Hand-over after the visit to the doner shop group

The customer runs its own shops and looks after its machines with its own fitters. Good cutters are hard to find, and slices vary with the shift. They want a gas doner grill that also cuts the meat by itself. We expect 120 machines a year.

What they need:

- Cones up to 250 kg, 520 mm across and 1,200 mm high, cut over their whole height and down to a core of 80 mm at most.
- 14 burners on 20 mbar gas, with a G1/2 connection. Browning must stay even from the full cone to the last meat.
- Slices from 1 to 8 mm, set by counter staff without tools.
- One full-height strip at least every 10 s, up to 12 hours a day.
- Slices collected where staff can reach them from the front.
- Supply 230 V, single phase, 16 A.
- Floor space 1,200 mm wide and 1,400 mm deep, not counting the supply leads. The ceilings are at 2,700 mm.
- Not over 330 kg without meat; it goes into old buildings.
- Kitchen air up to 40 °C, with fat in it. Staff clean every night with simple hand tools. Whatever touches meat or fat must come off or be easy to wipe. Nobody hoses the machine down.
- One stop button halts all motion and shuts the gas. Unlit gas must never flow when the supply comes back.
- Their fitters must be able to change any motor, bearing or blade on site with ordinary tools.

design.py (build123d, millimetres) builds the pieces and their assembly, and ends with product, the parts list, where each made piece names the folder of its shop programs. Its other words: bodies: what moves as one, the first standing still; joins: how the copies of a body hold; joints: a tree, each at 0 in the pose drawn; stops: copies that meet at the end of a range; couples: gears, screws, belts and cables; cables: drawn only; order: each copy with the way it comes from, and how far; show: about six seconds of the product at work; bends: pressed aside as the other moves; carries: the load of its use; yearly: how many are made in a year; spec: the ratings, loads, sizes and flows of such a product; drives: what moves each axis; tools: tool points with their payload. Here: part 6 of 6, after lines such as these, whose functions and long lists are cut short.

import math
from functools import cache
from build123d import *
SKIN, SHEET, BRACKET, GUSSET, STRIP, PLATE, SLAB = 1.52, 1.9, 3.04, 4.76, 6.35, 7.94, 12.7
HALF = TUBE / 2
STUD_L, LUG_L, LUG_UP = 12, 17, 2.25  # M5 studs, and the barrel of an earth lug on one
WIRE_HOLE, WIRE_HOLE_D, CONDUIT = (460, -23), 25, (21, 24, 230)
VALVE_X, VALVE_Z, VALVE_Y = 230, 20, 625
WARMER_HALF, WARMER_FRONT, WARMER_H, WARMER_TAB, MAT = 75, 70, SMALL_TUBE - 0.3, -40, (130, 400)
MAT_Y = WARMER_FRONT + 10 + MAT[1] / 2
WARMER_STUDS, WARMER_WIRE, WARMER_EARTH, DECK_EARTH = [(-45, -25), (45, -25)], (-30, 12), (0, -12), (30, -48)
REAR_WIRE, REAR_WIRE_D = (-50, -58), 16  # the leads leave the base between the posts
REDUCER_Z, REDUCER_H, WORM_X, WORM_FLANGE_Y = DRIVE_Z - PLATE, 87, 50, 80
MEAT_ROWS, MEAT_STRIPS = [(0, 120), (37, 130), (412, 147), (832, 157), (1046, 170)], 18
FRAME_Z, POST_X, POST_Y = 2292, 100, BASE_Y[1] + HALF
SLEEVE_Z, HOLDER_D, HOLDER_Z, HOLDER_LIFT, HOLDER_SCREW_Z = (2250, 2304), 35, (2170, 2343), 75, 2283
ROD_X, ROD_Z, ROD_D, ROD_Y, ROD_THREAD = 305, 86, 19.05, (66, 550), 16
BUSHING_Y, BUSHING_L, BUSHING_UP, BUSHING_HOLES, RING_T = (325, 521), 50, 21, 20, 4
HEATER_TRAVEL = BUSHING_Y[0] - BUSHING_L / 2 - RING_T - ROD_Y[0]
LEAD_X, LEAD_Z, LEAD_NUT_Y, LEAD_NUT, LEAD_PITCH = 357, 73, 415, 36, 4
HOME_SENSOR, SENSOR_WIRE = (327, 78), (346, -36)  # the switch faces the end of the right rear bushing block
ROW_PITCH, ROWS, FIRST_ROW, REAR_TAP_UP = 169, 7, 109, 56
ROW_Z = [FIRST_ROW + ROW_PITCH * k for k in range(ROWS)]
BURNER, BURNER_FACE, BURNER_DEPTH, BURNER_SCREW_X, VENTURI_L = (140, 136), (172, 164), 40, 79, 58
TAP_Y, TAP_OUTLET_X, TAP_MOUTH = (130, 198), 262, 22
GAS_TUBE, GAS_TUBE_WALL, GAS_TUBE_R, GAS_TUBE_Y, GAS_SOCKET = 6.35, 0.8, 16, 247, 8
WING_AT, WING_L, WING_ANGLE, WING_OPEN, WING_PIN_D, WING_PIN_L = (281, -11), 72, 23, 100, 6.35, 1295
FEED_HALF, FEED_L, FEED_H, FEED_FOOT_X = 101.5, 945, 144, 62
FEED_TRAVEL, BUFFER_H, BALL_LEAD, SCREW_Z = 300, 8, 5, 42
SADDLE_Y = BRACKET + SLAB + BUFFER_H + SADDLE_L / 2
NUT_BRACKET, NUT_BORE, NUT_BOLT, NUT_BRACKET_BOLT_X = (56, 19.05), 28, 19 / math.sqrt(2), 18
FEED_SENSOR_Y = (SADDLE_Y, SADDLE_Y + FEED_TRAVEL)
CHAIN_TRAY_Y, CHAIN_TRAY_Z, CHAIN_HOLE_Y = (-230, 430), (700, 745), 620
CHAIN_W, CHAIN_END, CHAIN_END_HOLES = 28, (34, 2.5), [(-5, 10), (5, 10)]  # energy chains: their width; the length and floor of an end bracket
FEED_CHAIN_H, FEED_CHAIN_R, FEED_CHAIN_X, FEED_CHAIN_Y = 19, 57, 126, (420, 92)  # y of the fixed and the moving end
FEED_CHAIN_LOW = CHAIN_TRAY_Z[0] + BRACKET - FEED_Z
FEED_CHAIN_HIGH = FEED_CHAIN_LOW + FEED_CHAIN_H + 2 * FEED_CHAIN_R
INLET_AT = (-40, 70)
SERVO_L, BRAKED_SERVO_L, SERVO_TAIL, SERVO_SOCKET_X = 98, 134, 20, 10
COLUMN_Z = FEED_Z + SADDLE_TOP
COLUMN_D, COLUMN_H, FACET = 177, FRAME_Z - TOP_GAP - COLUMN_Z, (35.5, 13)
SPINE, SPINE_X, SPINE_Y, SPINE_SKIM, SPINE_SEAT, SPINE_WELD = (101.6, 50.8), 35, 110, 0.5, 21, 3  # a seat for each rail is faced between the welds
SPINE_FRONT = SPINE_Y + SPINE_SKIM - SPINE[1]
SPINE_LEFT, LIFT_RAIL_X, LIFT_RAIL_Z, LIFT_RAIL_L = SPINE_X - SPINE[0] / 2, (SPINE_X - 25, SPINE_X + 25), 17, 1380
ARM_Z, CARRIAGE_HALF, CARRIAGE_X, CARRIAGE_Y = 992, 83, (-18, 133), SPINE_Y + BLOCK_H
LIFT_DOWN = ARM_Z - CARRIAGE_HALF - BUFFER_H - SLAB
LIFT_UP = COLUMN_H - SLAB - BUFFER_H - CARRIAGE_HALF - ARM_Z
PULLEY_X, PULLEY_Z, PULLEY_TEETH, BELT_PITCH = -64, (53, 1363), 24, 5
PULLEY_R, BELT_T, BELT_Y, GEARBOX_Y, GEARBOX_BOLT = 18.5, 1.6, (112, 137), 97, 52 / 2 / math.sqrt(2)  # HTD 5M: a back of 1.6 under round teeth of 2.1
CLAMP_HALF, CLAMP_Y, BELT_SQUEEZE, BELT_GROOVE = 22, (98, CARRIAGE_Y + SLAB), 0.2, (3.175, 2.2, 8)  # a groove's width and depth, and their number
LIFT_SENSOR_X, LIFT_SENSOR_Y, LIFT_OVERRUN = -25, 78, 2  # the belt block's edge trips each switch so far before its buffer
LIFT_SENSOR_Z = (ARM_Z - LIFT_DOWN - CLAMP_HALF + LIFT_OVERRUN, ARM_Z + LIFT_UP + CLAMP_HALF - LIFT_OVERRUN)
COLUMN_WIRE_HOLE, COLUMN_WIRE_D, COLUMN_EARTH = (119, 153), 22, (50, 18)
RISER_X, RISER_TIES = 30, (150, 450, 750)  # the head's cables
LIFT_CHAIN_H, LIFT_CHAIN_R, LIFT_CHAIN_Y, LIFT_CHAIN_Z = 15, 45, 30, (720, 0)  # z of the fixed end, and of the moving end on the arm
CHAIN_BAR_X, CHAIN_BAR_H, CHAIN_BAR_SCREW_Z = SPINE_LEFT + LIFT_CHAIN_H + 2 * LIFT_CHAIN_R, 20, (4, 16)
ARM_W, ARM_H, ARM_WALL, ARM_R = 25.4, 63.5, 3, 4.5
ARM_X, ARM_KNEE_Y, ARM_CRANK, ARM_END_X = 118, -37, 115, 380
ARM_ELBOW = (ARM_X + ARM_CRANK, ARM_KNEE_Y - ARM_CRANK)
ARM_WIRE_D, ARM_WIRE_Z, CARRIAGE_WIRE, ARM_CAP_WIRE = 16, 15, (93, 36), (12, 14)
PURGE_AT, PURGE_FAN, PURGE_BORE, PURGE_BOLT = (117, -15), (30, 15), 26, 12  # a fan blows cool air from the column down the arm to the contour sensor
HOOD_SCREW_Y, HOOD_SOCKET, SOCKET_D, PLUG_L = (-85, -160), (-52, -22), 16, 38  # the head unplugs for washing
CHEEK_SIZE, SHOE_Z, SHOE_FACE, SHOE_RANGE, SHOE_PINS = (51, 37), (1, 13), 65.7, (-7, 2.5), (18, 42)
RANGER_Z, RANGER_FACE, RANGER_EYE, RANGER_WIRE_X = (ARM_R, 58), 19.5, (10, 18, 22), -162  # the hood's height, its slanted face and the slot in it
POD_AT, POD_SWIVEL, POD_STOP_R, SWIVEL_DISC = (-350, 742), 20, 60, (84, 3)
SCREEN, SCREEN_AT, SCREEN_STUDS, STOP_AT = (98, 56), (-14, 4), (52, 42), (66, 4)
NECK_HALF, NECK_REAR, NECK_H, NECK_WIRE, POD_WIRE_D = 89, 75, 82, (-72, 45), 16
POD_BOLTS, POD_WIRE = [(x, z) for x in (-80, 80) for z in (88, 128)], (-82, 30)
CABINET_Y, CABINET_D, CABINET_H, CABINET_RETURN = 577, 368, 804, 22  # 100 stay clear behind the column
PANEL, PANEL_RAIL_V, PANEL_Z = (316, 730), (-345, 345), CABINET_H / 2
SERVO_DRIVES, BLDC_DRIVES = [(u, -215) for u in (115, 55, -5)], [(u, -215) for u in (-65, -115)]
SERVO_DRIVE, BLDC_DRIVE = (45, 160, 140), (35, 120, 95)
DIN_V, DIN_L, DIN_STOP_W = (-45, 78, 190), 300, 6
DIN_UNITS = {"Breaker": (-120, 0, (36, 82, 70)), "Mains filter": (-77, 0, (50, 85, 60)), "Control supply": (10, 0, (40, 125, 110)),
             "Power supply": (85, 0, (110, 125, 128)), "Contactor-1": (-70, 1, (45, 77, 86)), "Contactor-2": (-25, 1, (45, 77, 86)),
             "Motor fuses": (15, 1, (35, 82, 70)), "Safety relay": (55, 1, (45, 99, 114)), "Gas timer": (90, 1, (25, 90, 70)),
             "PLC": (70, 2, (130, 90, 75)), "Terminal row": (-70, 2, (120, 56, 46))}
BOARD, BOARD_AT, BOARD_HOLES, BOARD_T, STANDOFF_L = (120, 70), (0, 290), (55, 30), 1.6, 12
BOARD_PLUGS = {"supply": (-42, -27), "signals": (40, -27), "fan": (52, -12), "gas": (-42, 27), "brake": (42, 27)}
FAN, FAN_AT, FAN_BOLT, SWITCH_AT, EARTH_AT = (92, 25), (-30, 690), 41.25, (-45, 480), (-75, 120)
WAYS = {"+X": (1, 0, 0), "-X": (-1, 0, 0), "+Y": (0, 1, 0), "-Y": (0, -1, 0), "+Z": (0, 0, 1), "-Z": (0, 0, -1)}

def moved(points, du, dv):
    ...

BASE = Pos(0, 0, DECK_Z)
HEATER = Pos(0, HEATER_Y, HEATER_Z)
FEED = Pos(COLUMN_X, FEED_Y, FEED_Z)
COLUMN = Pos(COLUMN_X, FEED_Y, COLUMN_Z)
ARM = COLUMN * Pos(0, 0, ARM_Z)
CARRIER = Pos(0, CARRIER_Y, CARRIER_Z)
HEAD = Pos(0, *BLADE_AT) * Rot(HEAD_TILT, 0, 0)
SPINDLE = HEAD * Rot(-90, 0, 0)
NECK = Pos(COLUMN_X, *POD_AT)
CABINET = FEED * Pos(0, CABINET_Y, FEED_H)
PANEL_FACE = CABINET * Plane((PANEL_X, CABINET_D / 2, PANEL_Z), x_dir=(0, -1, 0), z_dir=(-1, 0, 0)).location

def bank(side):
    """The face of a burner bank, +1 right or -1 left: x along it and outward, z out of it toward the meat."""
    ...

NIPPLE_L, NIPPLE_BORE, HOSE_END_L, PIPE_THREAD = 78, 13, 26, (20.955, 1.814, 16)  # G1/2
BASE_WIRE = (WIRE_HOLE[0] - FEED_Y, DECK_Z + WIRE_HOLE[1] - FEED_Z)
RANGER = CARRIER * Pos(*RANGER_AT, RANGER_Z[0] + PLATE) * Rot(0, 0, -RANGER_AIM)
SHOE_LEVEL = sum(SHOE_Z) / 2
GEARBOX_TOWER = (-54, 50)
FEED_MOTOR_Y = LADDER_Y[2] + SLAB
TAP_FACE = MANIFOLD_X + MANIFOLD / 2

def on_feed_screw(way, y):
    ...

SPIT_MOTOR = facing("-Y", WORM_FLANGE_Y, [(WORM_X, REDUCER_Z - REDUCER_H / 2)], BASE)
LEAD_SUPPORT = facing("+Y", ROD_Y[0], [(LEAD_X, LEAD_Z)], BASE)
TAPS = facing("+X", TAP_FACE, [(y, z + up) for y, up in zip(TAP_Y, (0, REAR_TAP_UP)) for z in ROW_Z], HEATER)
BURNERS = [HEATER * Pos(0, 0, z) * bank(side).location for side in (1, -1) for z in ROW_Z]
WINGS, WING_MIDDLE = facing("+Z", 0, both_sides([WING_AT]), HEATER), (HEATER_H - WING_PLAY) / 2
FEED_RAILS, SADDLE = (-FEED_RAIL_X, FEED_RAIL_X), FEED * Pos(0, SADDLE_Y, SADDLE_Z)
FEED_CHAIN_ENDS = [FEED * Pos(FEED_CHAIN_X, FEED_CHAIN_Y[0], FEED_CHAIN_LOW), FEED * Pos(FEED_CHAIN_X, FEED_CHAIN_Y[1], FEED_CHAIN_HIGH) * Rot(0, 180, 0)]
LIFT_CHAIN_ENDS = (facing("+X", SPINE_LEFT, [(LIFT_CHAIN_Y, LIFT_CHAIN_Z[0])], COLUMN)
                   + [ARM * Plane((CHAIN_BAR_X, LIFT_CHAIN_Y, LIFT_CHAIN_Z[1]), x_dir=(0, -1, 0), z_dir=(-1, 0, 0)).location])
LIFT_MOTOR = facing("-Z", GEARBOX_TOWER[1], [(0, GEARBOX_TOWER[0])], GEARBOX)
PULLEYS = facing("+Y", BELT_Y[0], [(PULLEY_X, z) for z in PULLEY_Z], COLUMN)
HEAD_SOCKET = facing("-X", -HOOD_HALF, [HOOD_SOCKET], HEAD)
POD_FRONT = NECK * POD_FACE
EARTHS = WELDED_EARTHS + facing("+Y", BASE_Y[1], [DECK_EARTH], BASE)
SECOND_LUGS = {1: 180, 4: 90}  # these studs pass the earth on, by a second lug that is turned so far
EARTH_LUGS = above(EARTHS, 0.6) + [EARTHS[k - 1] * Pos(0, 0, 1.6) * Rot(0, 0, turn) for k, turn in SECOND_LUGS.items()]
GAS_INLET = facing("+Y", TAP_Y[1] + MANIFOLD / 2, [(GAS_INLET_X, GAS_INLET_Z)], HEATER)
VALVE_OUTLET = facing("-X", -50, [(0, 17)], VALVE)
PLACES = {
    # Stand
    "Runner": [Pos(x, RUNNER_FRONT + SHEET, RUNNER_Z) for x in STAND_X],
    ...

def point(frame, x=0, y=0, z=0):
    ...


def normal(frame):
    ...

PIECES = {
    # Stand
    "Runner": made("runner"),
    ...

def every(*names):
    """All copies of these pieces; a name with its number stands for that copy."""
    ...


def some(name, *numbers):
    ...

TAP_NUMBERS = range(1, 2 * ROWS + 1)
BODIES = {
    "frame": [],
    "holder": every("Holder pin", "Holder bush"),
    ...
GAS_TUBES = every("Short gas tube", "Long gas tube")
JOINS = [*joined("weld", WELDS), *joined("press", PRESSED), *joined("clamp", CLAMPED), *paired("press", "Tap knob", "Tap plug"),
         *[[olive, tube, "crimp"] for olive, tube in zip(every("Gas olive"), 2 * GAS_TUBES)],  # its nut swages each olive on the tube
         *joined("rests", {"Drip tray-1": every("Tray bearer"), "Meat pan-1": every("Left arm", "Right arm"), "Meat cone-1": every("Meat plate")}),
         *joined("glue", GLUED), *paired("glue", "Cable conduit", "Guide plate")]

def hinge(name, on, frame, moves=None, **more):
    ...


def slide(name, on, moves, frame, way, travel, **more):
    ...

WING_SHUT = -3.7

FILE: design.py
JOINTS = [
    slide("feed", "frame", "column", SADDLE, "+Y", (0, FEED_TRAVEL)),
    slide("lift", "column", "arm", ARM * Pos(SPINE_X, CARRIAGE_Y, 0), "+Z", (-LIFT_DOWN, LIFT_UP)),
    hinge("knife", "arm", SPINDLE),
    hinge("spit", "frame", BASE),
    slide("heater", "frame", "heater", BASE * Pos(ROD_X, BUSHING_Y[0], ROD_Z), "-Y", (0, HEATER_TRAVEL)),
    hinge("feed screw", "frame", on_feed_screw("+Y", SADDLE_Y)[0]),
    hinge("lift pulley", "column", PULLEYS[0]),
    hinge("idler", "column", PULLEYS[1]),
    hinge("lift rotor", "column", LIFT_MOTOR[0]),
    hinge("spit rotor", "frame", SPIT_MOTOR[0]),
    hinge("lead screw", "frame", LEAD_SUPPORT[0]),
    slide("holder", "frame", "holder", Pos(0, 0, HOLDER_SCREW_Z), "+Z", (0, HOLDER_LIFT), holds_by=["Holder screw-1", "Holder pin-1"]),
    slide("slice", "arm", "shoe", CARRIER * Pos(0, SHOE_PINS[0], SHOE_LEVEL), "+Y", SHOE_RANGE, holds_by=["Shoe screw-1", "Shoe-1"]),
    hinge("pod", "frame", NECK, range=[-POD_SWIVEL, POD_SWIVEL], holds_by=["Swivel washer-1", "Pod tongue-1"]),
    hinge("left wing", "heater", WINGS[0] * Rot(180, 0, 0), range=[WING_SHUT, WING_OPEN], holds_by=["Wing washer-1", "Wing tube-1"]),
    hinge("right wing", "heater", WINGS[1], range=[WING_SHUT, WING_OPEN], holds_by=["Wing washer-2", "Wing tube-2"]),
    *[hinge(f"tap {k}", "heater", TAPS[k - 1], range=[0, 90], holds_by=[f"Gas tap-{k}", f"Tap plug-{k}"]) for k in TAP_NUMBERS],
]
END_STOPS = {
    "feed": (["Saddle-1", "Feed buffer-1"], ["Saddle-1", "Feed buffer-2"]),
    "lift": (["Carriage-1", "Lift buffer-1"], ["Carriage-1", "Lift buffer-2"]),
    "heater": (["Ball bushing-2", "Rod buffer-4"], ["Ball bushing-1", "Rod buffer-2"]),
    "holder": (["Holder pin-1", "Holder sleeve-1"], ["Holder pin-1", "Holder screw-1"]),
    "slice": (["Shoe-1", "Shoe pin-2"], ["Shoe-1", "Shoe screw-1"]),
    "pod": 2 * (["Stop stud-1", "Pod tongue-1"],),
    "left wing": (["Wing-1", "Burner wall-1"], ["Wing-1", "Wing stop-1"]),
    "right wing": (["Wing-2", "Burner wall-1"], ["Wing-2", "Wing stop-2"]),
    **{f"tap {k}": 2 * ([f"Tap plug-{k}", f"Gas tap-{k}"],) for k in TAP_NUMBERS},
}
STOPS = [{"joint": joint["name"], "at": end, "between": pair} for joint in JOINTS
         for end, pair in zip(joint.get("range", ()), END_STOPS.get(joint["name"], ()))]

WORM_RATIO, LIFT_RATIO, PULLEY_TURN = 80, 5, 360 / (PULLEY_TEETH * BELT_PITCH)
COUPLES = [
    {"follows": "feed screw", "drive": "feed", "ratio": -360 / BALL_LEAD, "between": ["Ball screw-1", "Ball nut-1"], "unit": True},
    {"follows": "lead screw", "drive": "heater", "ratio": 360 / LEAD_PITCH, "between": ["Lead screw-1", "Lead nut-1"], "unit": True},
    {"follows": "spit rotor", "drive": "spit", "ratio": WORM_RATIO, "between": ["Worm-1", "Worm wheel-1"], "unit": True},
    {"follows": "lift pulley", "drive": "lift", "ratio": -PULLEY_TURN, "between": ["Lift pulley-1", "Belt plate-1"], "belt": "Lift belt-1"},  # the plate is a clamp on the belt's straight run
    {"follows": "idler", "drive": "lift pulley", "between": ["Idler-1", "Lift pulley-1"], "belt": "Lift belt-1"},
    {"follows": "lift rotor", "drive": "lift pulley", "ratio": LIFT_RATIO, "between": ["Gearbox input-1", "Gearbox output-1"], "unit": True},
]
DRIVES = [
    {"joint": "feed", "by": ["Feed motor-1", "Feed rotor-1"], "rated": 1400, "peak": 4300, "speed": 100},
    {"joint": "lift", "by": ["Lift motor-1", "Lift rotor-1"], "rated": 305, "peak": 900, "speed": 500, "brake": True},
    {"joint": "knife", "by": ["Knife motor-1", "Knife rotor-1"], "rated": 0.57, "peak": 1.1, "speed": 18000},
    {"joint": "spit", "by": ["Spit motor-1", "Spit rotor-1"], "rated": 50, "peak": 65, "speed": 90},
    {"joint": "heater", "by": ["Heater gearmotor-1", "Gearmotor shaft-1"], "rated": 900, "peak": 1800, "speed": 17},
]


# Electrics
# Mains, 230 V 16 A: C20 inlet, main switch, breaker with RCD, filter, terminal row. Its earth core goes first to the cabinet's stud.
# Earth, 2.5 mm2, one wire to a lug: from the terminal row to studs on the column's foot, the deck and the warmer, and in each servo's power cable.
# Drive rail, 230 V 9 A: terminal row, two contactors in series, then the three servo drives (2.8 A, 9 A peak each). The heating mat (1.7 A) has a fused terminal.
# Motor rail, 24 V 40 A: power supply, the contactors' third poles and the motor fuses in 4 mm2; then 20 A in 2.5 mm2 and 10 A in 1.5 mm2 to the brushless drivers.
# Control rail, 24 V 5 A: its own supply, through fused terminals to PLC, touch screen, safety relay, sensors and purge fan (2.5 A in all).
# Safe rail, 24 V 1.5 A: a delayed contact of the safety relay to the interface board, which has its own fuse and feeds the cabinet's fan.
# Feed, lift and spit motor: servo drives 1, 2 and 3, each by a 4 x 0.75 power cable and a screened encoder cable.
# Lift brake, 24 V 0.3 A: relay K1 of the interface board, by two more cores in the lift's power cable; a 33 V zener lets it close in 25 ms.
# Knife motor (9.4 A, 18 A peak) and heater gearmotor (4.7 A, 9.4 A peak): brushless drivers 1 and 2, each by one cable with 3 x 1 and five Hall cores.
# Five proximity switches: PLC inputs. Contour sensor: the PLC's analogue input. Touch screen and drives: CAN.
# Stop button, category 1: two channels to the safety relay. Its instant contacts brake all five drives (the blade stands in 0.1 s); 0.5 s later its
# delayed contacts drop each servo's safe torque off, both contactors, the lift's brake and the gas. The touch screen resets it through the PLC.
# Gas valve, 24 V 0.33 A: relay K2 of the interface board, through the gas timer. After any stop or dip the valve stays shut for 90 s; by then each
# burner's thermocouple has let its tap close (60 s at most), so no unlit gas flows. The burners are lit by hand.

def cable(d, *runs, finish="black rubber"):
    """A cable along straight runs, each (body, frame, corners); it is bent at the corners to 3.5 diameters, or to a corner's fourth number."""
    route = [(body, (frame * Pos(*corner[:3])).position, corner[3:]) for body, frame, corners in runs for corner in corners]
    legs = [b[1] - a[1] for a, b in zip(route, route[1:])]
    marks = [(*route[0][:2], legs[0])]
    for (body, corner, radius), before, after in zip(route[1:], legs, legs[1:]):
        slope = math.tan(math.radians(before.get_angle(after)) / 2)
        reach = 0.99 * radius[0] * slope if radius else min(max(3.5 * d * slope, d), 0.48 * before.length, 0.48 * after.length)
        marks += [(body, corner - before.normalized() * reach, before), (body, corner + after.normalized() * reach, after)]
    marks.append((*route[-1][:2], legs[-1]))
    return {"d": d, "finish": finish, "through": [[body, [round(v, 2) for v in at], [round(v, 4) for v in way.normalized()]]
                                                  for body, at, way in marks]}


def terminal(name, side, along=0):
    """A screw terminal in the upper (+1) or lower (-1) row of a unit on the DIN rails."""
    u, row, (width, height, depth) = DIN_UNITS[name]
    return u + along, DIN_V[row] + side * (height / 2 - 7), depth - 16


def drive_plug(number, side):
    """A plug on the front of drive 1 to 5."""
    (u, v), (width, height, depth) = (SERVO_DRIVES + BLDC_DRIVES)[number - 1], SERVO_DRIVE if number <= len(SERVO_DRIVES) else BLDC_DRIVE
    return u, v + side * 0.28 * height, depth + 10


def board_plug(name):
    return *moved([BOARD_PLUGS[name]], *BOARD_AT)[0], STANDOFF_L - GUSSET + BOARD_T


def to_lug(number, way=1):
    """Straight into the barrel of an earth lug, or out of it if way is -1."""
    return "column" if number == 3 else "frame", EARTH_LUGS[number - 1], [(0, LUG_L + y, LUG_UP) for y in (20, 0)[::way]]


DOOR_LEVEL, FLOOR_LEVEL = 164, -PANEL_Z + 55  # wires cross the panel just behind the door


def jumper(start, end, d=4, finish="grey rubber"):
    level = min(max(start[2] + 7 * d, end[2] + 7 * d, 140), DOOR_LEVEL)
    return cable(d, ("frame", PANEL_FACE, [start, (*start[:2], level), (*end[:2], level), end]), finish=finish)


def from_drive(number, w):
    """Out of the underside of a drive, toward the cabinet's floor."""
    u, v, _ = drive_plug(number, 0)
    return "frame", PANEL_FACE, [(u, v - (SERVO_DRIVE if number <= len(SERVO_DRIVES) else BLDC_DRIVE)[1] / 2, w), (u, FLOOR_LEVEL, w)]


def from_panel(start, u):
    """From a terminal, down behind the door and in front of the drives."""
    return "frame", PANEL_FACE, [start, (*start[:2], DOOR_LEVEL - 4), (u, min(start[1], 0) - 70, DOOR_LEVEL - 4),
                                 (u, FLOOR_LEVEL + 20, DOOR_LEVEL - 4)]


def to_base(x, across_, up):
    """Through the cabinet's floor and the rear grommet."""
    y, z = BASE_WIRE[0] + across_, BASE_WIRE[1] + up
    return "frame", FEED, [(x, y, FEED_H + 15), (x, y, z)]


def along_base(across_, up, x):
    return x, WIRE_HOLE[0] + across_, WIRE_HOLE[1] + up


def out_of_base(across_, up, aside, lift):
    """Along the left conduit, and out through the grommet between the posts."""
    x, z = REAR_WIRE[0] + aside, REAR_WIRE[1] + lift
    return [along_base(across_, up, x), (x, WIRE_HOLE[0] + 50, z), (x, POST_Y + 10, z)]


def feed_chain(lane, inward=0):
    """From the fixed end of the feed's energy chain round its loop."""
    x, r, middle = FEED_CHAIN_X + lane, FEED_CHAIN_R - inward, (FEED_CHAIN_LOW + FEED_CHAIN_HIGH) / 2
    return [("frame", FEED, [(x, FEED_CHAIN_Y[0], middle - r)]), ("column", FEED, [(x, FEED_CHAIN_Y[1] - 16 - r, middle + k * r, r) for k in (-1, 1)])]


def lift_chain(lane, inward=0):
    """From the fixed end of the lift's energy chain round its hanging loop."""
    y, r, middle = LIFT_CHAIN_Y + lane, LIFT_CHAIN_R - inward, (SPINE_LEFT + CHAIN_BAR_X) / 2
    return "column", COLUMN, [(middle - r, y, LIFT_CHAIN_Z[0]), *[(middle + k * r, y, ARM_Z - LIFT_DOWN / 2 - 10 - r, r) for k in (-1, 1)]]


def to_column(x, grommet, lane, inward, hole, z):
    """Through the front grommet, along the tray and the chain, up through the column's foot and past the spine at the height z."""
    y, up, (hole_x, hole_y) = CHAIN_HOLE_Y + grommet[0], BASE_WIRE[1] + grommet[1], moved([hole], *COLUMN_WIRE_HOLE)[0]
    chain, low, high = FEED_CHAIN_X + lane, FEED_CHAIN_LOW + FEED_CHAIN_H / 2 + inward, FEED_CHAIN_HIGH - FEED_CHAIN_H / 2 - inward
    return [("frame", FEED, [(x, y + 70, FEED_H + 15), (x, y, up + 25), (x + 45, y, up), (chain + 8, y, up), (chain, y - 110, low)]),
            *feed_chain(lane, inward), ("column", FEED, [(hole_x, hole_y, high)]), ("column", COLUMN, [(hole_x, hole_y, z), (93, 132, z)])]


def to_lift_motor(z, end):
    """Under the lift's chain, just above the column's foot."""
    return "column", COLUMN, [(93, end[0][1], z), (*end[0][:2], z), *end]


def over_lift_motor(x, aside, up, socket):
    return [(x, LIFT_MOTOR_Y + aside, LIFT_MOTOR_TOP + up), *[(PULLEY_X + socket, LIFT_MOTOR_Y, LIFT_MOTOR_TOP + z) for z in (up, 0)]]


def to_carriage(z, lane):
    """Up the spine's front, through the lift's chain, along the chain bar and through the carriage."""
    riser, y, top, inward = (RISER_X + lane, SPINE_FRONT - 6), LIFT_CHAIN_Y + lane, LIFT_CHAIN_Z[0] + 70, 1.5
    (x, level), rear = CARRIAGE_WIRE, COLUMN_D - SKIN - 5
    return [("column", COLUMN, [(93, riser[1] - 4, z), (*riser, z), (*riser, top), (SPINE_LEFT + LIFT_CHAIN_H / 2 + inward, y, top)]),
            lift_chain(lane, inward),
            ("arm", ARM, [(CHAIN_BAR_X - LIFT_CHAIN_H / 2 - inward, y, 62), (x + 1, SPINE_FRONT, 62), (x, SPINE_Y, level + lane / 2),
                          (x, rear, level + lane / 2)])]


def along_arm(up):
    return "arm", ARM, [(ARM_X, y, ARM_WIRE_Z + up) for y in (COLUMN_D - SKIN - 5, ARM_KNEE_Y)] + [(*ARM_ELBOW, ARM_WIRE_Z + up)]


def to_pod(x, lane, end):
    """Along the left wall of the feed housing and up into the pod's neck."""
    return [("frame", FEED, [(x, 720, FEED_H + 15), (x, 720, 28 + lane), (-88, 590, 28 + lane), (-88, 45, 28 + lane),
                             (POD_WIRE[0], 12, POD_WIRE[1] + lane), (POD_WIRE[0], -25, POD_WIRE[1] + lane)]),
            ("pod", NECK, [(NECK_WIRE[0], NECK_WIRE[1] - lane, -22 + lane), (NECK_WIRE[0], NECK_WIRE[1] - lane, 30)]), ("pod", POD_FRONT, end)]


def thermocouple(side, z):
    front = side > 0
    start = tuple(bank(side).from_local_coords((45, -45 * side, -BURNER_DEPTH)))
    behind = tuple(bank(side).from_local_coords((45, -45 * side, -BURNER_DEPTH - 24)))
    tap_y, lane, up = (TAP_Y[0], sum(TAP_Y) / 2, 0) if front else (TAP_Y[1], GAS_TUBE_Y - 16, REAR_TAP_UP)
    way = [(200, lane, -20)] if front else [(-150, lane, -35), (-60, lane, -20), (40, lane, 20)]
    return cable(2, ("heater", HEATER * Pos(0, 0, z), [start, behind, *way, (TAP_FACE + 9, lane, up), (TAP_FACE + 9, tap_y + 10, up)]),
                 finish="copper")


SPIT_MOTOR_END = (WORM_FLANGE_Y + SERVO_L + SERVO_TAIL, REDUCER_Z - REDUCER_H / 2)
LIFT_MOTOR_Y, LIFT_MOTOR_TOP = GEARBOX_Y + GEARBOX_TOWER[0], PULLEY_Z[0] + GEARBOX_TOWER[1] + BRAKED_SERVO_L + SERVO_TAIL
SENSOR_TAIL, POST_CLEAR = CLAMP_Y[0] - 31, POST_Y + HALF + 8
INLET_BACK = (INLET_AT[0], FEED_L - 28, INLET_AT[1])
SWITCH_BACK, EARTH_D = CABINET_D - SKIN - 55, 3.5
CABLES = [
    # Mains and earth
    cable(7, ("frame", FEED, [INLET_BACK, (INLET_AT[0], CABINET_Y + 298, INLET_AT[1])]),
          ("frame", CABINET, [(INLET_AT[0], 298, 30), (-60, 280, 60), (-88, 300, 110), (-88, 300, SWITCH_AT[1] - 80), (-60, 270, SWITCH_AT[1] - 12),
                              (-60, SWITCH_BACK, SWITCH_AT[1] - 12)])),
    cable(EARTH_D, ("frame", FEED, [(INLET_AT[0] + 9, *INLET_BACK[1:]), (INLET_AT[0] + 9, CABINET_Y + 240, INLET_AT[1])]),
          ("frame", CABINET, [(-30, 190, -30), (-30, 190, 24), (EARTH_AT[0], 190, 24)]), to_lug(1), finish="green rubber"),
    cable(EARTH_D, from_panel(terminal("Terminal row", -1, -25), 120), to_lug(5), finish="green rubber"),
    cable(6, ("frame", CABINET, [(-30, SWITCH_BACK, SWITCH_AT[1] + 12), (-30, 275, SWITCH_AT[1] + 12)]),
          ("frame", PANEL_FACE, [(-110, 40, 100), (*terminal("Breaker", 1, 5)[:2], 100), terminal("Breaker", 1, 5)])),
    jumper(terminal("Breaker", -1), terminal("Mains filter", -1, -5), 6),
    jumper(terminal("Mains filter", 1, 5), terminal("Terminal row", -1, 5), 6),
    jumper(terminal("Terminal row", -1, 25), terminal("Contactor-1", 1, -5), 6),
    jumper(terminal("Contactor-1", -1, -5), terminal("Contactor-2", 1, -5), 6),
    *[jumper(terminal("Contactor-2", -1, 15 - 10 * k), drive_plug(k, 1)) for k in (1, 2, 3)],
    jumper(terminal("Terminal row", -1, 45), terminal("Power supply", 1, -25), 6),
    jumper(terminal("Terminal row", -1, 15), terminal("Control supply", 1, -10)),
    # Motor rail
    jumper(terminal("Power supply", 1, -45), terminal("Contactor-1", 1, 15), 8, "blue rubber"),
    jumper(terminal("Contactor-1", -1, 15), terminal("Contactor-2", 1, 15), 8, "blue rubber"),
    jumper(terminal("Contactor-2", -1, 15), terminal("Motor fuses", 1), 8, "blue rubber"),
    jumper(terminal("Motor fuses", -1, -10), drive_plug(4, 1), 7, "blue rubber"),
    jumper(terminal("Motor fuses", -1, 10), drive_plug(5, 1), 6, "blue rubber"),
    # Control rail, safety chain and bus
    jumper(terminal("Control supply", 1, 10), terminal("Terminal row", 1, 45), finish="blue rubber"),
    jumper(terminal("Terminal row", 1, 35), terminal("PLC", -1, 40), finish="blue rubber"),
    jumper(terminal("Terminal row", -1, 35), terminal("Safety relay", 1, -15), 3, "blue rubber"),
    jumper(terminal("PLC", -1, 20), terminal("Safety relay", 1, 5), 3, "blue rubber"),
    *[jumper(terminal("Safety relay", -1, 15), drive_plug(k, 0.5), 3, "blue rubber") for k in (1, 2, 3)],  # quick stop and both channels of safe torque off
    *[jumper(terminal("Safety relay", -1, -15), drive_plug(k, 0.5), 3, "blue rubber") for k in (4, 5)],  # brake inputs
    *[jumper(terminal("Safety relay", 1, -5), terminal(f"Contactor-{k}", 1, 5), 3, "blue rubber") for k in (1, 2)],  # coils and mirror contacts
    jumper(terminal("Safety relay", 1, 15), board_plug("supply"), 3, "blue rubber"),
    jumper(terminal("PLC", 1, -40), board_plug("signals"), 3, "blue rubber"),
    jumper(board_plug("gas"), terminal("Gas timer", 1, 5), 3, "blue rubber"),
    jumper(terminal("PLC", -1, 50), drive_plug(1, -1), 3),
    *[jumper(drive_plug(k, -1), drive_plug(k + 1, -1), 3) for k in (1, 2, 3, 4)],
    cable(3, ("frame", PANEL_FACE, [board_plug("fan"), (*board_plug("fan")[:2], 60)]),
          ("frame", CABINET, [(FAN_AT[0] + 35, 300, FAN_AT[1] - 36), (FAN_AT[0] + 35, CABINET_D - SKIN - FAN[1], FAN_AT[1] - 36)])),
    jumper(board_plug("brake"), drive_plug(2, 0.5), 3, "blue rubber"),
    # Feed unit
    *[cable(d, from_drive(1, w), ("frame", FEED, [(x, 725, FEED_H + 15), (x, 725, SCREW_Z), (x, FEED_MOTOR_Y + SERVO_L + SERVO_TAIL, SCREW_Z)]))
      for d, w, x in ((7, 80, -SERVO_SOCKET_X), (5, 60, SERVO_SOCKET_X))],
    *[cable(3, from_panel(terminal("PLC", -1, -50 + 10 * k), 24 + 4 * k),
            ("frame", FEED, [(-48, 692 + 6 * k, FEED_H + 15), (-48, 692 + 6 * k, 54 - 6 * k), (-92, 590, 54 - 6 * k), (-92, y + 40, 54 - 6 * k),
                             (-92, y, SCREW_Z), (-NUT_BRACKET[0] / 2 - 51, y, SCREW_Z)])) for k, y in enumerate(FEED_SENSOR_Y)],
    cable(5, from_panel(terminal("PLC", -1, -30), -24), *to_pod(-44, 3, [(SCREEN_AT[0] - 20, 0, -75), (SCREEN_AT[0] - 20, 0, -SKIN - 28)])),
    cable(4, from_panel(terminal("Safety relay", -1, -5), -30), *to_pod(-36, -3, [(58, 4, -80), (58, 4, -SKIN - 42)])),
    # Base
    *[cable(d, from_drive(3, w), to_base(x, across_, up),
            ("frame", BASE, [along_base(across_, up, end), (end, 300, SPIT_MOTOR_END[1]), (end, *SPIT_MOTOR_END)]))
      for d, w, x, across_, up, end in ((7, 45, 30, -5, 3, WORM_X - SERVO_SOCKET_X), (5, 30, 42, -4, -5, WORM_X + SERVO_SOCKET_X))],
    cable(6, from_drive(5, 40), to_base(22, 1, 0), ("frame", BASE, [along_base(1, 0, 360), (360, 505, -21), (360, ROD_Y[1] + PLATE + 1.3, -21)])),
    cable(3, from_panel(terminal("PLC", -1, -20), 32), to_base(-20, 2, -7),
          ("frame", BASE, [along_base(2, -7, 348), *[(SENSOR_WIRE[0], y, SENSOR_WIRE[1]) for y in (520, 610)],
                           (SENSOR_WIRE[0], 610, HOME_SENSOR[1] - 25), (HOME_SENSOR[0], 610, HOME_SENSOR[1]),
                           (HOME_SENSOR[0], ROD_Y[1] - RING_T + 31, HOME_SENSOR[1])])),
    cable(5, from_panel(terminal("Terminal row", -1, -45), -36), to_base(-8, 6, -3),
          ("frame", BASE, [*out_of_base(6, -3, -2.5, 2), *[(WARMER_WIRE[0], y, WARMER_WIRE[1]) for y in (POST_Y + HALF, MAT_Y + MAT[1] / 2 - 5)]])),
    cable(EARTH_D, from_panel(terminal("Terminal row", -1, -35), -42), to_base(13, -0.5, 8), ("frame", BASE, out_of_base(-0.5, 8, 0, -3.5)), to_lug(4),
          finish="green rubber"),
    cable(EARTH_D, to_lug(6, -1), to_lug(2), finish="green rubber"),
    cable(4, from_panel(terminal("Gas timer", -1, 5), 20), to_base(4, 5, 5),
          ("frame", BASE, [*out_of_base(5, 5, 3, 1.5), (40, POST_CLEAR, -8), (140, POST_CLEAR, -8), (140, POST_CLEAR, 75), (VALVE_X - 11, VALVE_Y, 75)])),

    *[cable(FEED_CHAIN_H, *feed_chain(lane), ("column", FEED_CHAIN_ENDS[1], [(-lane, 0, FEED_CHAIN_H / 2)]), finish="black plastic")
      for lane in ((FEED_CHAIN_H - CHAIN_W) / 2, (CHAIN_W - FEED_CHAIN_H) / 2)],
    *[cable(LIFT_CHAIN_H, lift_chain(lane), ("arm", LIFT_CHAIN_ENDS[1], [(-lane, 0, LIFT_CHAIN_H / 2)]), finish="black plastic")
      for lane in ((LIFT_CHAIN_H - CHAIN_W) / 2, (CHAIN_W - LIFT_CHAIN_H) / 2)],
    # Column, arm and head, in chain-rated cable
    cable(7, from_drive(2, 80), *to_column(-10, (-4, 3), -7, 0, (4.5, 3), 32), to_lift_motor(32, over_lift_motor(-27, -7, 70, -SERVO_SOCKET_X))),
    cable(5, from_drive(2, 60), *to_column(4, (4, 4), 6.5, 0, (-2, 6), 26), to_lift_motor(26, over_lift_motor(-21, 1, 42, SERVO_SOCKET_X))),
    cable(3, from_panel(terminal("PLC", -1, -10), 80), *to_column(-24, (7, -1), 7, 5, (-7, 2), 22),
          to_lift_motor(22, [(-6, 48, LIFT_SENSOR_Z[0] - 20), (LIFT_SENSOR_X, 48, LIFT_SENSOR_Z[0]), (LIFT_SENSOR_X, SENSOR_TAIL, LIFT_SENSOR_Z[0])])),
    cable(3, ("column", COLUMN, [(LIFT_SENSOR_X, SENSOR_TAIL, LIFT_SENSOR_Z[0]), (LIFT_SENSOR_X, 50, LIFT_SENSOR_Z[0]),
                                 (LIFT_SENSOR_X, 50, LIFT_SENSOR_Z[1]), (LIFT_SENSOR_X, SENSOR_TAIL, LIFT_SENSOR_Z[1])])),
    cable(EARTH_D, from_panel(terminal("Terminal row", -1, -15), -48), *to_column(24, (0, 8.3), 2, 5.5, (-2, 0.5), 19),
          ("column", COLUMN, [(93, 52, 19)]), to_lug(3), finish="green rubber"),
    cable(6, from_drive(4, 40), *to_column(16, (-3, -5), 0, 0, (2, -5), 30), *to_carriage(30, 0), along_arm(1.5),
          ("arm", ARM, [(ARM_END_X + 4, ARM_ELBOW[1], ARM_CAP_WIRE[1])]), ("arm", HEAD_SOCKET[0], [(0, 0, PLUG_L + 6), (0, 0, PLUG_L)])),
    cable(3, ("arm", HEAD_SOCKET[0], [(0, 0, -7)]), ("arm", HEAD, [(-38, -62, HOOD_SOCKET[1]), (-36, -100, -22), (-21, -120, -19)])),
    cable(3, from_panel(terminal("PLC", -1), 84), *to_column(-32, (3, -5), -3, 5.5, (-3.5, -4), 35), *to_carriage(35, -7), along_arm(-3.2),
          ("arm", CARRIER, [(RANGER_WIRE_X, y, ARM_H / 2) for y in (ARM_W / 4, ARM_W + 3)]), ("arm", RANGER, [(0, -11, 19)])),
    cable(3, from_panel(terminal("Terminal row", -1, -5), 88), *to_column(-40, (7, -5), -8, 5.5, (7, -3), 25), *to_carriage(25, 7),
          ("arm", ARM, [(PURGE_AT[0] - 12, CARRIAGE_Y + SLAB + 10, PURGE_AT[1] + PURGE_FAN[0] / 2)])),
    # Gas: the hose's loop on the left follows the heater
    cable(18, ("frame", VALVE_OUTLET[0], [(0, 0, HOSE_END_L)]), ("frame", BASE, [(-350, VALVE_Y, VALVE_Z + 17), (-350, 708, 132)]),
          ("heater", GAS_INLET[0], [(0, 0, NIPPLE_L + z) for z in (140, HOSE_END_L)]), finish="#b5562c rubber"),
    *[thermocouple(side, z) for side in (1, -1) for z in ROW_Z],
]


# Order of assembly

def first(*names):
    return [{"put": every(*names)}]


def put(way, travel, *names, **more):
    """These come from that way, which is a name or a frame's z."""
    return [{"put": every(*names), "from": list(WAYS[way]) if way in tuple(WAYS) else normal(way), "travel": travel, **more}]


def led(path, *names):
    return [{"put": every(*names), "path": [list(move) for move in path]}]


def driven(name, travel=40, numbers=None, **more):
    """Screws, pins and caps go in along their own axes, all that point one way in one step."""
    ways = {}
    for k, at in enumerate(PLACES[name], 1):
        if not numbers or k in numbers:
            ways.setdefault(tuple(v + 0.0 for v in normal(at)), []).append(f"{name}-{k}")
    return [{"put": copies, "from": list(way), "travel": travel, **more} for way, copies in ways.items()]


def head_way(*move):
    return tuple(round(v, 3) for v in (HEAD * Pos(*move)).position - HEAD.position)


def group(name, *steps):
    return [{"group": name, "steps": [step for some_steps in steps for step in some_steps]}]


def feet(*numbers):
    return [step for k in numbers
            for step in group(f"foot {k}", first(f"Foot pad-{k}", f"Foot stem-{k}"), put("+Z", 50, f"Foot nut-{k}")) + put("-Z", 60, f"@foot {k}")]


def heater_rod(k, block):
    return group(f"rod {k}", first(f"Heater rod-{k}"), put("+Y", 260, f"{block}-1"), put("+Y", 70, f"{block}-2"),
                 put("-Y", 20, f"Rod buffer-{k}"), put("+Y", 20, f"Rod buffer-{k + 2}")) + put("-Z", 90, f"@rod {k}")


def gas_tap(k):
    return group(f"gas tap {k}", first(f"Gas tap-{k}", f"Tap plug-{k}"), put("-X", 20, f"Tap lock nut-{k}")) + put("+X", 30, f"@gas tap {k}")


def gas_line(k):
    return (group(f"gas line {k}", first(GAS_TUBES[k - 1]), *[put("-Y", 25, *some(name, k, k + len(TAPS))) for name in ("Gas nut", "Gas olive")])
            + led([(0, 9, 0), (0, 0, 22), (-10, 0, 0), (0, 120, 0)], f"@gas line {k}"))


def wing(k):
    return (group(f"wing {k}", first(f"Wing-{k}"), put("-Y", 40, f"Wing tube-{k}"))
            + led([(64 if k == 1 else -64, -48, 0), (0, -60, 0)], f"@wing {k}") + put("-Y", 40, f"Wing washer-{k}"))


def lift_rail(k):
    return group(f"lift rail {k}", first(f"Lift rail-{k}"), put("+Z", 500, f"Lift block-{2 * k - 1}"),
                 put("+Z", 420, f"Lift block-{2 * k}")) + put("+Y", 80, f"@lift rail {k}")


def saddle_side(k, way, *more):
    return (group(f"saddle side {k}", first(f"Saddle wing-{k}"), put(way, 20, f"Saddle skirt-{k}"), put("+Z", 30, f"Column seat-{k}"), *more)
            + put("+Z", 70, f"@saddle side {k}"))


def slot_end(k, cap):
    return group(f"slot cap {k}", first(cap), driven("Slot cap nut", 20, (2 * k - 1, 2 * k))) + put("+X", 50, f"@slot cap {k}")


def earth(k):
    second = [("lug", len(EARTHS) + list(SECOND_LUGS).index(k) + 1)] if k in SECOND_LUGS else []
    return [step for part, number in [("stud", k), ("washer", k), ("lug", k), *second, ("nut", k)] for step in driven(f"Earth {part}", 20, [number])]


ALONG_THE_RAILS = sorted(every(*DIN_UNITS, "Rail stop"), key=lambda copy: PLACES[copy.split("-")[0]][int(copy.split("-")[1]) - 1].position.Y)
FLIP = Rot(180, 0, 0)
REARWARD, HEAD_UP = SPINDLE * FLIP, HEAD
STAND_STEPS = [
    first("Runner-1"), put("+Z", 50, "Leg-1", "Leg-2"), put("+X", 50, "Cross rail-1", "Cross rail-2"), put("+X", 50, "Leg-3", "Leg-4"),
    put("+X", 60, "Runner-2"),
    put("+Z", 50, "Left rail"), put("+Z", 60, "Cross rail-3", "Cross rail-4"), put("+Z", 60, "Right arm"), put("+Z", 60, "Left arm", "Bearer"),
    put("+Z", 60, "Front tie"),
    driven("Stand cap"), driven("Stand sleeve", 60), put("+Z", 30, "Foot cup"), put("-Z", 60, "Floor bush"), feet(1, 2, 3, 4),
]
FEED_STEPS = [
    group("feed unit", first("Feed housing"), put("-Y", 30, "Housing front"), driven("Pod bracket nut", 20), put("+Y", 30, "Housing rear"),
          put("+Z", 30, "Cabinet bar"), put("-Y", 30, "Front strap"), put("+X", 30, "Chain tray"), driven("Chain tray nut", 20),
          put("-Z", 30, "Foot bush"), feet(9, 10, 11, 12), put("+X", 30, "Housing grommet"), put("+Y", 50, "Mains inlet"), driven("Inlet screw"),
          group("ladder", first("Ball screw", "Ball nut"), put("+Y", 450, "Nut bracket"), driven("Ball nut screw", 90),
                put("+Y", 100, "Feed support", "Feed sleeve"), put("+Y", 70, "Support plate"),
                driven("Feed support screw"), driven("Feed lock nut"), put("+Y", 40, "Feed coupling"),
                put("-Y", 30, "End bearing outer", "End bearing inner"), put("-Y", 30, "End plate"),
                put("-X", 40, "Feed beam-1"), put("+X", 40, "Feed beam-2"), put("+Y", 40, "Servo plate"), driven("Ladder screw", 50),
                driven("Feed sensor", 60), driven("Feed sensor nut"), driven("Feed buffer", 20),
                put("+Z", 30, "Feed rail"), driven("Feed rail screw"), put("-Y", 190, "Feed block-2", "Feed block-4"),
                put("-Y", 110, "Feed block-1", "Feed block-3"),
                put("+Z", 70, "Saddle"), driven("Saddle screw", 70), driven("Nut bracket screw", 70)),
          led([(0, 6, 0), (0, 0, 180)], "@ladder"), driven("Beam screw"), led([(0, 132, 0), (0, 0, 170)], "Feed motor", "Feed rotor"),
          driven("Feed motor screw", 130), saddle_side(1, "-X"), saddle_side(2, "+X", put("+X", 30, "Chain shelf")), driven("Saddle wing screw", 60),
          put("+Z", 50, "Feed chain end-1"), put("+X", 40, "Feed chain end-2"), driven("Feed chain screw", 25),
          group("feed cover", first("Rear feed cover"), put("-Z", 30, "Cover strap"), driven("Cover strap screw", numbers=(2, 4))),
          put("+Z", 30, "@feed cover"), put("-Y", 300, "Front feed cover"), driven("Feed cover screw"), driven("Cover strap screw", numbers=(1, 3))),
    put("+Z", 100, "@feed unit"), driven("Strap bolt", 80, [2]), driven("Strap nut", 30, [2]),
]
BASE_STEPS = [
    group("base", first("Cross beam-1"), put("+Y", 40, "Spit beam"), put("+Y", 40, "Cross beam-2"), put("+Z", 40, "Drive ledge"),
          put("-X", 40, "Side beam-1"), put("+X", 40, "Side beam-2"),
          driven("Beam sleeve"), put("-Z", 50, "Base leg"),
          group("deck", first("Deck"), put("-Z", 20, *some("Deck stud", 1, 2)), put("-Y", 20, *some("Deck stud", 3, 4, 5))), put("+Z", 100, "@deck"),
          put("+Z", 40, "Tray bearer"), earth(4), put("+X", 40, "Side strap"), put("+Y", 60, "Valve bracket"), put("+Y", 60, "Post"),
          put("+Z", 60, "Post bridge"), put("+Z", 60, "Holder arm"),
          driven("Post cap"), driven("Bridge sleeve", 60), put("-Y", 60, "Holder sleeve"), feet(5, 6, 7, 8),
          group("spit drive", first("Worm reducer", "Worm wheel", "Worm"), put("+Y", 50, "Spit motor", "Spit rotor"), driven("Spit motor screw", 120),
                put("+Z", 30, "Drive plate"), put("+Z", 40, "Bearing housing"), driven("Housing screw", 90)),
          put("-Z", 200, "@spit drive"), driven("Ledge screw", 90),
          group("spit shaft", first("Spit shaft"), put("-Z", 190, "Taper cup", "Taper cone"), put("+X", 30, "Shaft key")),
          put("+Z", 200, "@spit shaft"), put("+Z", 50, "Spit seal"), driven("Shaft washer"), driven("Shaft screw"), put("-Z", 50, "Belly cover"),
          driven("Belly screw"),
          put("+Z", 90, "Gas valve"), driven("Valve screw", 90), driven("Valve hose end", 30), put("+Z", 30, "Strainer"), driven("Strainer nut"),
          group("tray", first("Drip tray"), put("+Z", 40, "Tray collar"), put("+Z", 40, "Tray end"), driven("Tray pin")), put("+Z", 100, "@tray"),
          group("warmer", first("Warmer"), earth(2), put("-Z", 40, "Heating mat"), driven("Warmer gland", 20), driven("Gland nut", 20)),
          put("+Y", 550, "@warmer"), driven("Warmer nut"), put("+Y", 40, "Base grommet"),
          group("left guide", first("Guide plate-1"), put("-X", 70, "Rod bracket")), put("-X", 60, "@left guide"),
          group("right guide", first("Guide plate-2"), put("+X", 70, "Screw plate", "Gearmotor plate")), put("+X", 60, "@right guide"),
          driven("Guide screw", 50), driven("Cable conduit", 260)),
    led([(0, 0, 15), (60, 0, 0), (0, 0, 150)], "@base"), driven("Strap bolt", 80, [1]), driven("Strap nut", 30, [1]), driven("Chain tray screw", 50),
    group("lead screw", first("Lead screw", "Lead nut"), put("-Y", 50, "Lead support", "Lead sleeve")), led([(0, 14, 0), (0, 0, 80)], "@lead screw"),
    led([(0, 40, 0), (0, 0, 90)], "Lead support screw"), driven("Lead lock nut"),
    put("+Y", 60, "Lead coupling"), driven("Hand knob"), put("+Y", 50, "Heater gearmotor", "Gearmotor shaft"),
    led([(0, -55, 0), (0, 0, 100)], "Gearmotor screw"), driven("Heater sensor"), driven("Heater sensor nut"),
    put("-Y", 20, "Sensor grommet"),
]
HEATER_STEPS = [
    group("heater", first("Heater floor"), put("-Z", 30, "Carriage bar"), put("+X", 50, "Drive lug"), driven("Lug nut"), driven("Wing stop"),
          put("-Z", 70, "Apron"), put("+Z", 50, "Burner wall"),
          put("-X", 50, "Left side"), put("+X", 50, "Right side"), put("+Z", 30, "Heater roof"),
          group("manifold", first("Manifold plate-1"), put("+Z", 40, "Front manifold"), put("+Y", 40, "Manifold link"),
                put("+Y", 40, "Rear manifold"), put("+Z", 30, "Manifold plate-2"),
                put("-X", 40, "Gas header"), driven("Header cap"), driven("Gas nipple"),
                *map(gas_tap, TAP_NUMBERS)),
          led([(-50, 0, 0), (0, 170, 0)], "@manifold"), driven("Manifold screw"), driven("Tap knob"),
          *[put(BURNERS[k - 1], 110, f"Burner-{k}", f"Plaque-{k}", f"Burner mesh-{k}") for k in TAP_NUMBERS], driven("Burner screw"),
          *map(gas_line, TAP_NUMBERS),
          put("+Y", 50, "Heater back"), driven("Back screw"), driven("Heater hose end"), wing(1), wing(2), driven("Wing pin", WING_PIN_L + 10),
          driven("Wing pin nut"),
          heater_rod(1, "Floating bushing"), heater_rod(2, "Ball bushing"), driven("Bushing screw", 60)),
    led([(0, 0, 60), (0, -800, 0)], "@heater"), put("+Z", 40, "Rod shim", aside={ring: [0, 10, 0] for ring in some("Rod buffer", 1, 2)}),
    driven("Rod screw", 30), put("+X", 80, "Drive cover"), driven("Drive cover screw"), driven("Heater mode bolt"),
    group("hub", first("Hub"), driven("Hub pin")), put("+Z", 30, "Pivot ball"), put("+Z", 90, "@hub"),
    led([(0, 60, 0), (0, 0, 100), (0, -300, 0)], "Spit mode bolt"),
    group("spit", first("Spit"), put("+Z", 40, "Spit tip"), group("meat plate", first("Meat plate"), put("-Z", 30, "Plate collar")),
          put("-Z", 100, "@meat plate"), driven("Plate bolt"), driven("Plate nut"), put("+Z", 1260, "Meat cone")),
                led([(0, 0, 30), (0, -500, 0)], "@spit"),
    group("holder", first("Holder pin"), put("-Z", 40, "Holder bush")), put("+Z", 150, "@holder"), driven("Holder screw"),
]
COLUMN_STEPS = [
    group("column", first("Column foot"), put("+Z", 40, "Spine"), put("+Z", 40, "Column cap"),
          put("-X", 90, "Gearbox plate", "Idler plate", "Sensor lug", "Chain lug"), driven("Lift buffer", 20), earth(3), put("+Z", 30, "Column grommet"),
          driven("Tie mount", 20), lift_rail(1), lift_rail(2),
          driven("Lift rail screw", numbers=[k for k, at in enumerate(PLACES["Lift rail screw"], 1) if at.position.Z < COLUMN_Z + ARM_Z - 100]),
          driven("Lift rail screw", numbers=[k for k, at in enumerate(PLACES["Lift rail screw"], 1) if at.position.Z >= COLUMN_Z + ARM_Z - 100],
                 aside={block: [0, 0, -300] for block in every("Lift block")}),
          put("+Y", 40, "Carriage"), driven("Carriage screw"), driven("Lift sensor"), driven("Lift sensor nut"), put("-Y", 130, "Chain bar"),
          driven("Chain bar screw"), put("+Y", 30, "Carriage grommet"), put("-Y", 40, "Lift chain end"), driven("Lift chain screw", 25),
          put("+Z", 30, "Top block"), driven("Top block washer"), driven("Top block screw")),
    put("+Z", 100, "@column"), driven("Column bolt"),
    group("lift drive", first("Lift gearbox", "Gearbox output", "Gearbox input"), put("+Z", 50, "Lift motor", "Lift rotor"),
          driven("Lift motor screw", 160)),
    put("-Y", 110, "@lift drive"), driven("Gearbox screw"), put("+Y", 70, "Lift pulley"), driven("Pulley screw", 20),
    put("+Y", 70, "Idler", "Idler sleeve"), driven("Idler bolt", 70), driven("Idler nut"),
    driven("Tension screw"), [{"put": ["Lift belt-1"], "in_place": "threaded"}], put("+Y", 70, "Belt block"), put("+Y", 70, "Belt plate"),
    driven("Belt screw", 30), driven("Belt block screw", 50),
    group("arm", first("Arm flange"), put("-Y", 40, "Arm root"), put("-Y", 40, "Arm crank"), put("+X", 40, "Arm front"), put("+X", 140, "Nut strip"),
          put("+X", 20, "Arm cap"), put("+Y", 30, "Sensor shelf"), put("+X", 20, "Arm cap grommet"), put("+Y", 20, "Purge grommet"),
          put("+Z", 60, "Contour sensor"), driven("Contour sensor screw", 20), group("sensor hood", first("Sensor hood"), put("+Z", 20, "Sensor lid")),
          put("+Z", 70, "@sensor hood"), driven("Sensor hood screw", 20)),
    put("-Y", 60, "@arm"), driven("Arm screw"),
    put("+Y", 40, "Arm grommet"), put("+Y", 30, "Purge fan"), driven("Purge fan screw"),
    group("top frame", first("Top beam"), put("-X", 40, "Guide beam"), put("+X", 40, "Top cross", "Rear cross"), driven("Frame cap"),
          driven("Frame sleeve", 60), driven("Guide beam cap"), put("-Z", 30, "Top rail")),
    put("+Z", 100, "@top frame"), driven("Frame bolt", 120), driven("Frame nut", 30),
    put("-Y", 200, "Front cover"), driven("Front cover screw", 20), slot_end(1, "Slot cap"), slot_end(2, "Top slot cap"),
    group("rear cover", first("Rear cover"), put("-X", 40, "Slot brush")), put("+Y", 60, "@rear cover"), driven("Rear cover screw"),
    driven("Slot cap screw", 20),
]
HEAD_STEPS = [
    group("head", first("Head carrier"), put("+Z", 60, "Head cheek"), put(HEAD_UP, 60, "Head plate"), put(REARWARD, 40, "Motor tray"),
          group("spindle", first("Spindle housing"), put(REARWARD, 70, "Spindle bearing outer-1", "Spindle bearing inner-1"),
                put(SPINDLE, 20, "Spindle seal"), group("pinned spindle", first("Spindle"), driven("Blade pin", 20)), put(SPINDLE, 80, "@pinned spindle"),
                put(REARWARD, 70, "Inner spacer"), put(REARWARD, 70, "Outer spacer"),
                put(REARWARD, 50, "Spindle bearing outer-2", "Spindle bearing inner-2"), put(REARWARD, 40, "Drive collar"),
                put(REARWARD, 40, "Preload spring"), put(REARWARD, 40, "Outer sleeve"),
                put(REARWARD, 40, "Knife motor", "Knife rotor"), driven("Collar screw", 50), driven("Housing plug", 20),
                driven("Knife motor screw", 110)),
          led([head_way(0, -45, 0), head_way(0, 0, 140)], "@spindle"), driven("Spindle housing screw", 60), put(SPINDLE, 40, "Blade"),
          driven("Blade screw"),
          group("hood", first("Motor cover"), driven("Head socket", 20), driven("Head socket nut", 20)), put(HEAD_UP, 110, "@hood"),
          driven("Motor cover screw", 20), driven("Guard pin", 20),
          group("guard", first("Guard band"), put(SPINDLE, 20, "Guard face")), put(HEAD_UP, 110, "@guard"), driven("Guard screw", 20),
          put("+Y", 80, "Shoe"), driven("Shoe pin", 20), put("+X", 30, "Splash plate"), driven("Splash screw", 20), driven("Shoe screw", 20),
          driven("Shoe guide screw", 20)),
    put("-Z", 200, "@head"), driven("Carrier screw"), led([(-12, 0, 0), head_way(0, 0, 110)], "Head plug"),
]
CONTROL_STEPS = [
    group("pod mount", first("Pod bracket"), put("-Y", 40, "Pod tongue")), put("-Y", 60, "@pod mount"), driven("Pod bracket screw"),
    put("-Y", 20, "Bracket grommet"), put("+Z", 20, "Swivel disc"),
    group("pod neck", first("Pod neck"), put(POD_FRONT, 30, "Pod back"), driven("Pod nut", 20), driven("Swivel stud"), driven("Stop stud"),
          put("-Z", 20, "Neck grommet")), put("+Z", 40, "@pod neck"), driven("Swivel washer", 30), driven("Swivel nut", 30),
    group("pod case", first("Pod case"), put(POD_FRONT, 20, "Screen stud"), put(POD_FRONT * FLIP, 70, "Touch screen"), driven("Screen nut", 70),
          put(POD_FRONT, 30, "Stop button"), put(POD_FRONT * FLIP, 70, "Stop contacts")),
    put(POD_FRONT, 70, "@pod case"), driven("Pod screw", 20),
    group("cabinet", first("Cabinet shell"), put("-Z", 20, "Cabinet floor"), put("-X", 220, "Panel rail"), driven("Panel stud"),
          put("-X", 20, "Door sill"), put("+Z", 20, "Cabinet roof"), earth(1)),
    put("+Z", 60, "@cabinet"), led([(0, 0, 45), (0, -15, 0), (-200, 0, 0)], "Cabinet screw"),
    group("panel", first("Mounting panel"), put("+X", 20, "Standoff"), put("-X", 30, "DIN rail"), driven("DIN rail screw"),
          put("-X", 30, "Servo drive", "Brushless driver"), driven("Drive screw", 170),
          put("-X", 30, "Interface board"), driven("Board screw"), *[put("+Y", 330, name) for name in ALONG_THE_RAILS]),
    put("-X", 200, "@panel"), driven("Panel nut", 190), led([(0, -30, 0), (-130, 0, 0)], "Fan"), driven("Filter grille", 20, [1]),
    driven("Fan screw"), led([(0, -45, 0), (-100, 0, 0)], "Main switch"), driven("Switch screw"), driven("Switch handle"),
    group("door", first("Cabinet door"), put("+X", 20, "Door gasket"), driven("Filter grille", 20, (2, 3)), driven("Grille screw")),
    put("-X", 30, "@door"), driven("Door screw"),
    group("pan", first("Meat pan"), put("-X", 20, "Pan side-1"), put("+X", 20, "Pan side-2")), put("-Y", 450, "@pan"),
]
ORDER = [step for steps in STAND_STEPS + FEED_STEPS + BASE_STEPS + HEATER_STEPS + COLUMN_STEPS + HEAD_STEPS + CONTROL_STEPS for step in steps]

SHOW = [
    {"move": {"heater": 60, "lift": 190, "knife": 720}, "seconds": 1},
    {"move": {"feed": 160, "knife": 1440}, "seconds": 0.8},
    {"move": {"lift": -800, "feed": 198, "knife": 4320}, "seconds": 2.2, "steady": True},
    {"move": {"feed": 60, "knife": 4680}, "seconds": 0.7},
    {"move": {"lift": 0, "feed": 0, "spit": 360 / MEAT_STRIPS * 3, "heater": 0, "knife": 5400}, "seconds": 1.6},
]

product = {
    "name": "Doner cutting robot, 14 burners",
    "yearly": 120,
    "pieces": PIECES,
    "bodies": BODIES,
    "joins": JOINS,
    "joints": JOINTS,
    "stops": STOPS,
    "couples": COUPLES,
    "bends": [["Slot brush-1", "Arm root-1"]],
    "drives": DRIVES,
    "tools": [{"on": "Blade-1", "at": point(HEAD), "payload_kg": 3}],  # the push of the cut
    "cables": CABLES,
    "order": ORDER,
    "show": SHOW,
    "carries": [{"on": ["Meat plate-1"], "newtons": 2500}],
    "spec": {
        "grams": 290000,
        "volts": 230,
        "watts": 2000,
        "hot": {"Heating mat-1": 150, "Burner wall-1": 300, **{plaque: 850 for plaque in every("Plaque")}},
        "flows": [{"of": "gas", "bar": 0.02, "in": point(GAS_INLET[0], 0, 0, NIPPLE_L - 10), "out": point(BURNERS[0], 0, 0, -BURNER_DEPTH / 2),
                   "open": {"tap 1": 0}, "shut": {"tap 1": 90}, "bore": 3}],
    },
}
